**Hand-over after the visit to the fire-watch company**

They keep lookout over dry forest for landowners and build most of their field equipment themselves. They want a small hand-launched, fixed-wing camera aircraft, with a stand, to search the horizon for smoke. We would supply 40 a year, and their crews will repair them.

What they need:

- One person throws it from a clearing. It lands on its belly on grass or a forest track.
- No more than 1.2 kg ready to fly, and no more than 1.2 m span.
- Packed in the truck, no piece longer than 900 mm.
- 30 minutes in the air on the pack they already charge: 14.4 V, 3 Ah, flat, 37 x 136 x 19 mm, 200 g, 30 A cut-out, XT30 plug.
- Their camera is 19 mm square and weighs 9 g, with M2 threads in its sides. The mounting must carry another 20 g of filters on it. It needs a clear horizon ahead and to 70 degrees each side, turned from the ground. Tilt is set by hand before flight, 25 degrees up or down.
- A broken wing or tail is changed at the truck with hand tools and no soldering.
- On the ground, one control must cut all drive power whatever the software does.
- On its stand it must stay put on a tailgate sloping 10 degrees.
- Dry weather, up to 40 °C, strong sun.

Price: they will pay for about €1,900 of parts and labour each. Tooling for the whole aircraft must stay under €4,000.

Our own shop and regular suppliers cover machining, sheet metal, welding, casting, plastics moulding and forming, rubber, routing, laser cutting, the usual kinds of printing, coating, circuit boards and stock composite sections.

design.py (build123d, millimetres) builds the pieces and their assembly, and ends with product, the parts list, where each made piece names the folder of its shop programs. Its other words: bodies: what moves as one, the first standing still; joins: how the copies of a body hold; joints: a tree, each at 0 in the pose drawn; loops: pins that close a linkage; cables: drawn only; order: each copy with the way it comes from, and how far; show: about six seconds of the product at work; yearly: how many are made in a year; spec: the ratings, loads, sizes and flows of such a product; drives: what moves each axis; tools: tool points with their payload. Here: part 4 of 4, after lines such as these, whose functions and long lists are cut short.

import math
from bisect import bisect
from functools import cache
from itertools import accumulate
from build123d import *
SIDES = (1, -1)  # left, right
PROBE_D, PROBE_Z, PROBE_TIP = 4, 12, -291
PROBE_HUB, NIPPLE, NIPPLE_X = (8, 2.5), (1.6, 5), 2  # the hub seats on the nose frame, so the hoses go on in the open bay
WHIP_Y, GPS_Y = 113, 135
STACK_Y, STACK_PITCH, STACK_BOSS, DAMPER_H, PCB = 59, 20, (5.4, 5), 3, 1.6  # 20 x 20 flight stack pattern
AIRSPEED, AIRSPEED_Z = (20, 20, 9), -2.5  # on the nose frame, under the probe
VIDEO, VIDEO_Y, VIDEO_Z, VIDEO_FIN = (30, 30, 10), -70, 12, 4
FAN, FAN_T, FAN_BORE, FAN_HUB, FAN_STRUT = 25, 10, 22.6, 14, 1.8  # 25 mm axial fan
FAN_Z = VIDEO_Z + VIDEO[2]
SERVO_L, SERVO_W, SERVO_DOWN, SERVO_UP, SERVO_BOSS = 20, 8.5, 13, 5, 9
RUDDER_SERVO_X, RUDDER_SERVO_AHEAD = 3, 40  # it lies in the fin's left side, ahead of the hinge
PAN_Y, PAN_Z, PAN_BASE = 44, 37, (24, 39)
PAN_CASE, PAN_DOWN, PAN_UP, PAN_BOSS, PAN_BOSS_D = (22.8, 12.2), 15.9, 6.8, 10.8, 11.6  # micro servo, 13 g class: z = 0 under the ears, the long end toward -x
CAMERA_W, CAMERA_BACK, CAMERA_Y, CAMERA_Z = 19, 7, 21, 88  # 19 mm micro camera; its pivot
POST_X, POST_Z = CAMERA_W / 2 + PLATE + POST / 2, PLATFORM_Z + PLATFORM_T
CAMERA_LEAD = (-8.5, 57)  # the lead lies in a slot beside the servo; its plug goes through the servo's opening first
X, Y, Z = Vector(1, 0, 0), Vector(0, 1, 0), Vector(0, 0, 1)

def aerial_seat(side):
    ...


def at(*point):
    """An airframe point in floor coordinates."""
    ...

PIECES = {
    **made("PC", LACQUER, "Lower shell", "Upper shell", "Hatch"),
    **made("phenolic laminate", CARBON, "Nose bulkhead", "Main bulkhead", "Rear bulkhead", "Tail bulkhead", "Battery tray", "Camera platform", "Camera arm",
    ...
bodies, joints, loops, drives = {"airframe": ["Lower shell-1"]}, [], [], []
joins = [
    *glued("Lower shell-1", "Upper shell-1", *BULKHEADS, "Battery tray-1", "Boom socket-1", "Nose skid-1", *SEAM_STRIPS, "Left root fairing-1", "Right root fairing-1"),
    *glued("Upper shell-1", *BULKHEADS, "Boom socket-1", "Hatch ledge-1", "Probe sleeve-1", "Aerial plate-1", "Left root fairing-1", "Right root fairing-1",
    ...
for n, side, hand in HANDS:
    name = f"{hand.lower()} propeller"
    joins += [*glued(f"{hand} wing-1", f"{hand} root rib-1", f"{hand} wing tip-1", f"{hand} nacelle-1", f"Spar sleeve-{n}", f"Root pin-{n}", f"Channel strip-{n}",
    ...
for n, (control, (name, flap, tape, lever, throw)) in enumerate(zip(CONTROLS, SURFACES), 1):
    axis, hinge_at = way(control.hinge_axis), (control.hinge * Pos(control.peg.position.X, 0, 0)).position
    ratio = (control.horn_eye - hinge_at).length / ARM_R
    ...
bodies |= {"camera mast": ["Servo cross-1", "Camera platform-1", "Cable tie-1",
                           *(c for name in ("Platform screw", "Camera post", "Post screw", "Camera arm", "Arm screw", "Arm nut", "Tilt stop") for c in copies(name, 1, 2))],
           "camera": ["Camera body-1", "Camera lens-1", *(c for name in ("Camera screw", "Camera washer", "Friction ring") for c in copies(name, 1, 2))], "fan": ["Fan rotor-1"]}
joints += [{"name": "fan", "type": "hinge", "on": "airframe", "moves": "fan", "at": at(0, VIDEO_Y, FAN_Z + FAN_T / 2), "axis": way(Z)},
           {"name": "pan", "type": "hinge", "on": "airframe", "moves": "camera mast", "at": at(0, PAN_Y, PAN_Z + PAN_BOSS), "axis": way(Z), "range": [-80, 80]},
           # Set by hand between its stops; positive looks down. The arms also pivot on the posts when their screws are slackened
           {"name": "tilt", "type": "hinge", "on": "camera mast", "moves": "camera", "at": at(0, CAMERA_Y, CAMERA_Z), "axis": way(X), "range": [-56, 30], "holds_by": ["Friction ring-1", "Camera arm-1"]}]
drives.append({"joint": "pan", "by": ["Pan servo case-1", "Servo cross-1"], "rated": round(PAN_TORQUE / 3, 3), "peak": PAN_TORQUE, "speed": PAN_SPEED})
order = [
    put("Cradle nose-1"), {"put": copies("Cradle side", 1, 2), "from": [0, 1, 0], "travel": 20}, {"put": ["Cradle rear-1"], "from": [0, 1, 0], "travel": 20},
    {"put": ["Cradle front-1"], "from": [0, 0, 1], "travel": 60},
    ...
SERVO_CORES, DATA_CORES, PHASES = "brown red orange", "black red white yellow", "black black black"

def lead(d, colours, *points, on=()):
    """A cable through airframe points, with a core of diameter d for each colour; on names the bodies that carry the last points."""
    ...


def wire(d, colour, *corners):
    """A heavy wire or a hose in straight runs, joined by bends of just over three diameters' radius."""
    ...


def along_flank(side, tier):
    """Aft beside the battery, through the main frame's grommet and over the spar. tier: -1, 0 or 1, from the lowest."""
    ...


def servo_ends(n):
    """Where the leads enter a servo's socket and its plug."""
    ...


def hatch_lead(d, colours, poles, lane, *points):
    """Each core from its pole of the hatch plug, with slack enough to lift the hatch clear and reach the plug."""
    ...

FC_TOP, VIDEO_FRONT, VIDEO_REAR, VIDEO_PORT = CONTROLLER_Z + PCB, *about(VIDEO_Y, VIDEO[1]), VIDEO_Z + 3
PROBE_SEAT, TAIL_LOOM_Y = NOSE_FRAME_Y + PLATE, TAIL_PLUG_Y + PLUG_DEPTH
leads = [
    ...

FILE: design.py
    lead(0.6, SERVO_CORES, servo_ends(3)[1], servo_ends(3)[1] + Y * 3, (11, 386, 20), (RUDDER_SERVO_X + SERVO_W / 2, 390, 28)),
    hatch_lead(0.7, "red black", (4, 5), 1.2, (-12, -95, VIDEO_PORT + 2), (-11, VIDEO_FRONT, VIDEO_PORT)),  # video supply
    hatch_lead(0.6, "white yellow", (6, 7), -1.2, (-9, -95, VIDEO_PORT + 2), (-8, VIDEO_FRONT, VIDEO_PORT)),  # flight data for the video
    hatch_lead(0.6, "red black", (2, 3), -3.6, (-3, -95, FAN_Z + 2), (0, VIDEO_Y - FAN / 2, FAN_Z + 1)),  # fan
    hatch_lead(0.6, SERVO_CORES, (3, 2, 1), 3.6, (-18, -90, 26), (-17, 4, 26), (-12, 18, 28), (-2, 28, 26), (0, PAN_Y - PAN_CASE[1] / 2, PAN_Z - PAN_DOWN + 4)),  # pan
    *(lead(1.2, "black", (side * 11, VIDEO_REAR, VIDEO_PORT), (side * 11, -46, VIDEO_PORT + 1), (side * 11, -20, 24), (side * 11, 14, 22), (side * 11.5, 24, 20),
           (side * 13, 29.5, 21.5), (aerial_seat(side) * Pos(0, 0, -4)).position) for side in SIDES),  # coaxial
    lead(1.6, "black", (-5, VIDEO_REAR, VIDEO_PORT), (-5, -46, VIDEO_PORT + 1), (-6, -20, 24), (-8, 25, 23), (CAMERA_LEAD[0], 50, 21), (*CAMERA_LEAD, 27), (*CAMERA_LEAD, 38),
         (-10.5, 65, 44), (-12, 71, 50), (-POST_X, 66, 56), (-POST_X, 57.5, 58), (-POST_X, 53, 64), (-POST_X, 53.5, 85), (-9, 47.5, 92.5), (-3, 37, 93), (0, CAMERA_Y + 7, CAMERA_Z + 4),
         on=["camera mast"] * 4 + ["camera"] * 2),  # coaxial, with a loop for the pan
    lead(1.1, "black", (0, STACK_Y + 6, FC_TOP + 4), (0, 80, 14), (0, 107, 13), (0, WHIP_Y - 1, 16), (0, WHIP_Y, 20)),  # coaxial
    lead(0.5, DATA_CORES, (-4, 60, FC_TOP + 4), (-8, 60, FC_TOP + 4), (-11, 60, FC_TOP)),  # receiver
    lead(0.6, DATA_CORES, (-9, 64, FC_TOP), (-8.5, 67, 15), (-7, 80, 14), (-5, 105, 12), (-2, 128, 9), (0, GPS_Y - 1, 13)),  # satellite receiver
    lead(0.6, DATA_CORES, (-8, PROBE_SEAT + PCB, 4), (-11, -140, 6), (-25, -130, 9), (-26.5, -115, 10), *along_flank(-1, 1), (-20, 45, 16), (-9, 45, 17), (-4, 46.5, 14),
         (-4, 46.5, FC_TOP)),  # airspeed
    *(wire(2, "white", (x, PROBE_SEAT + PROBE_HUB[1] + NIPPLE[1], PROBE_Z), (x, -132, PROBE_Z), (x, -132, AIRSPEED_Z), (x, PROBE_SEAT + AIRSPEED[2], AIRSPEED_Z))
      for x in (NIPPLE_X, -NIPPLE_X)),  # hoses
]
cables = [core for cores in leads for core in cores]

product = {
    "name": "Twin-motor fixed-wing camera UAV on its cradle",
    "yearly": 40,
    "pieces": PIECES, "bodies": bodies, "joins": joins, "joints": joints, "loops": loops, "drives": drives, "cables": cables, "order": order,
    "tools": [{"on": "Camera body-1", "at": at(0, CAMERA_Y, CAMERA_Z), "payload_kg": 0.02}],
    "spec": {"grams": 1100, "volts": 14.4},
    "show": [
        {"move": {"left propeller": 720, "right propeller": 720, "elevator": 20, "pan": 0}, "seconds": 1.2, "steady": True},
        {"move": {"left propeller": 1800, "right propeller": 1800, "left aileron": 20, "right aileron": -15, "elevator": 5, "rudder": -25, "pan": 70}, "seconds": 1.6, "steady": True},
        {"move": {"left propeller": 3240, "right propeller": 3240, "left aileron": -15, "right aileron": 20, "elevator": -20, "rudder": 25, "pan": -70}, "seconds": 2, "steady": True},
        {"move": {"left propeller": 4320, "right propeller": 4320, "left aileron": 0, "right aileron": 0, "elevator": 0, "rudder": 0, "pan": 0}, "seconds": 1.4, "steady": True},
    ],
}
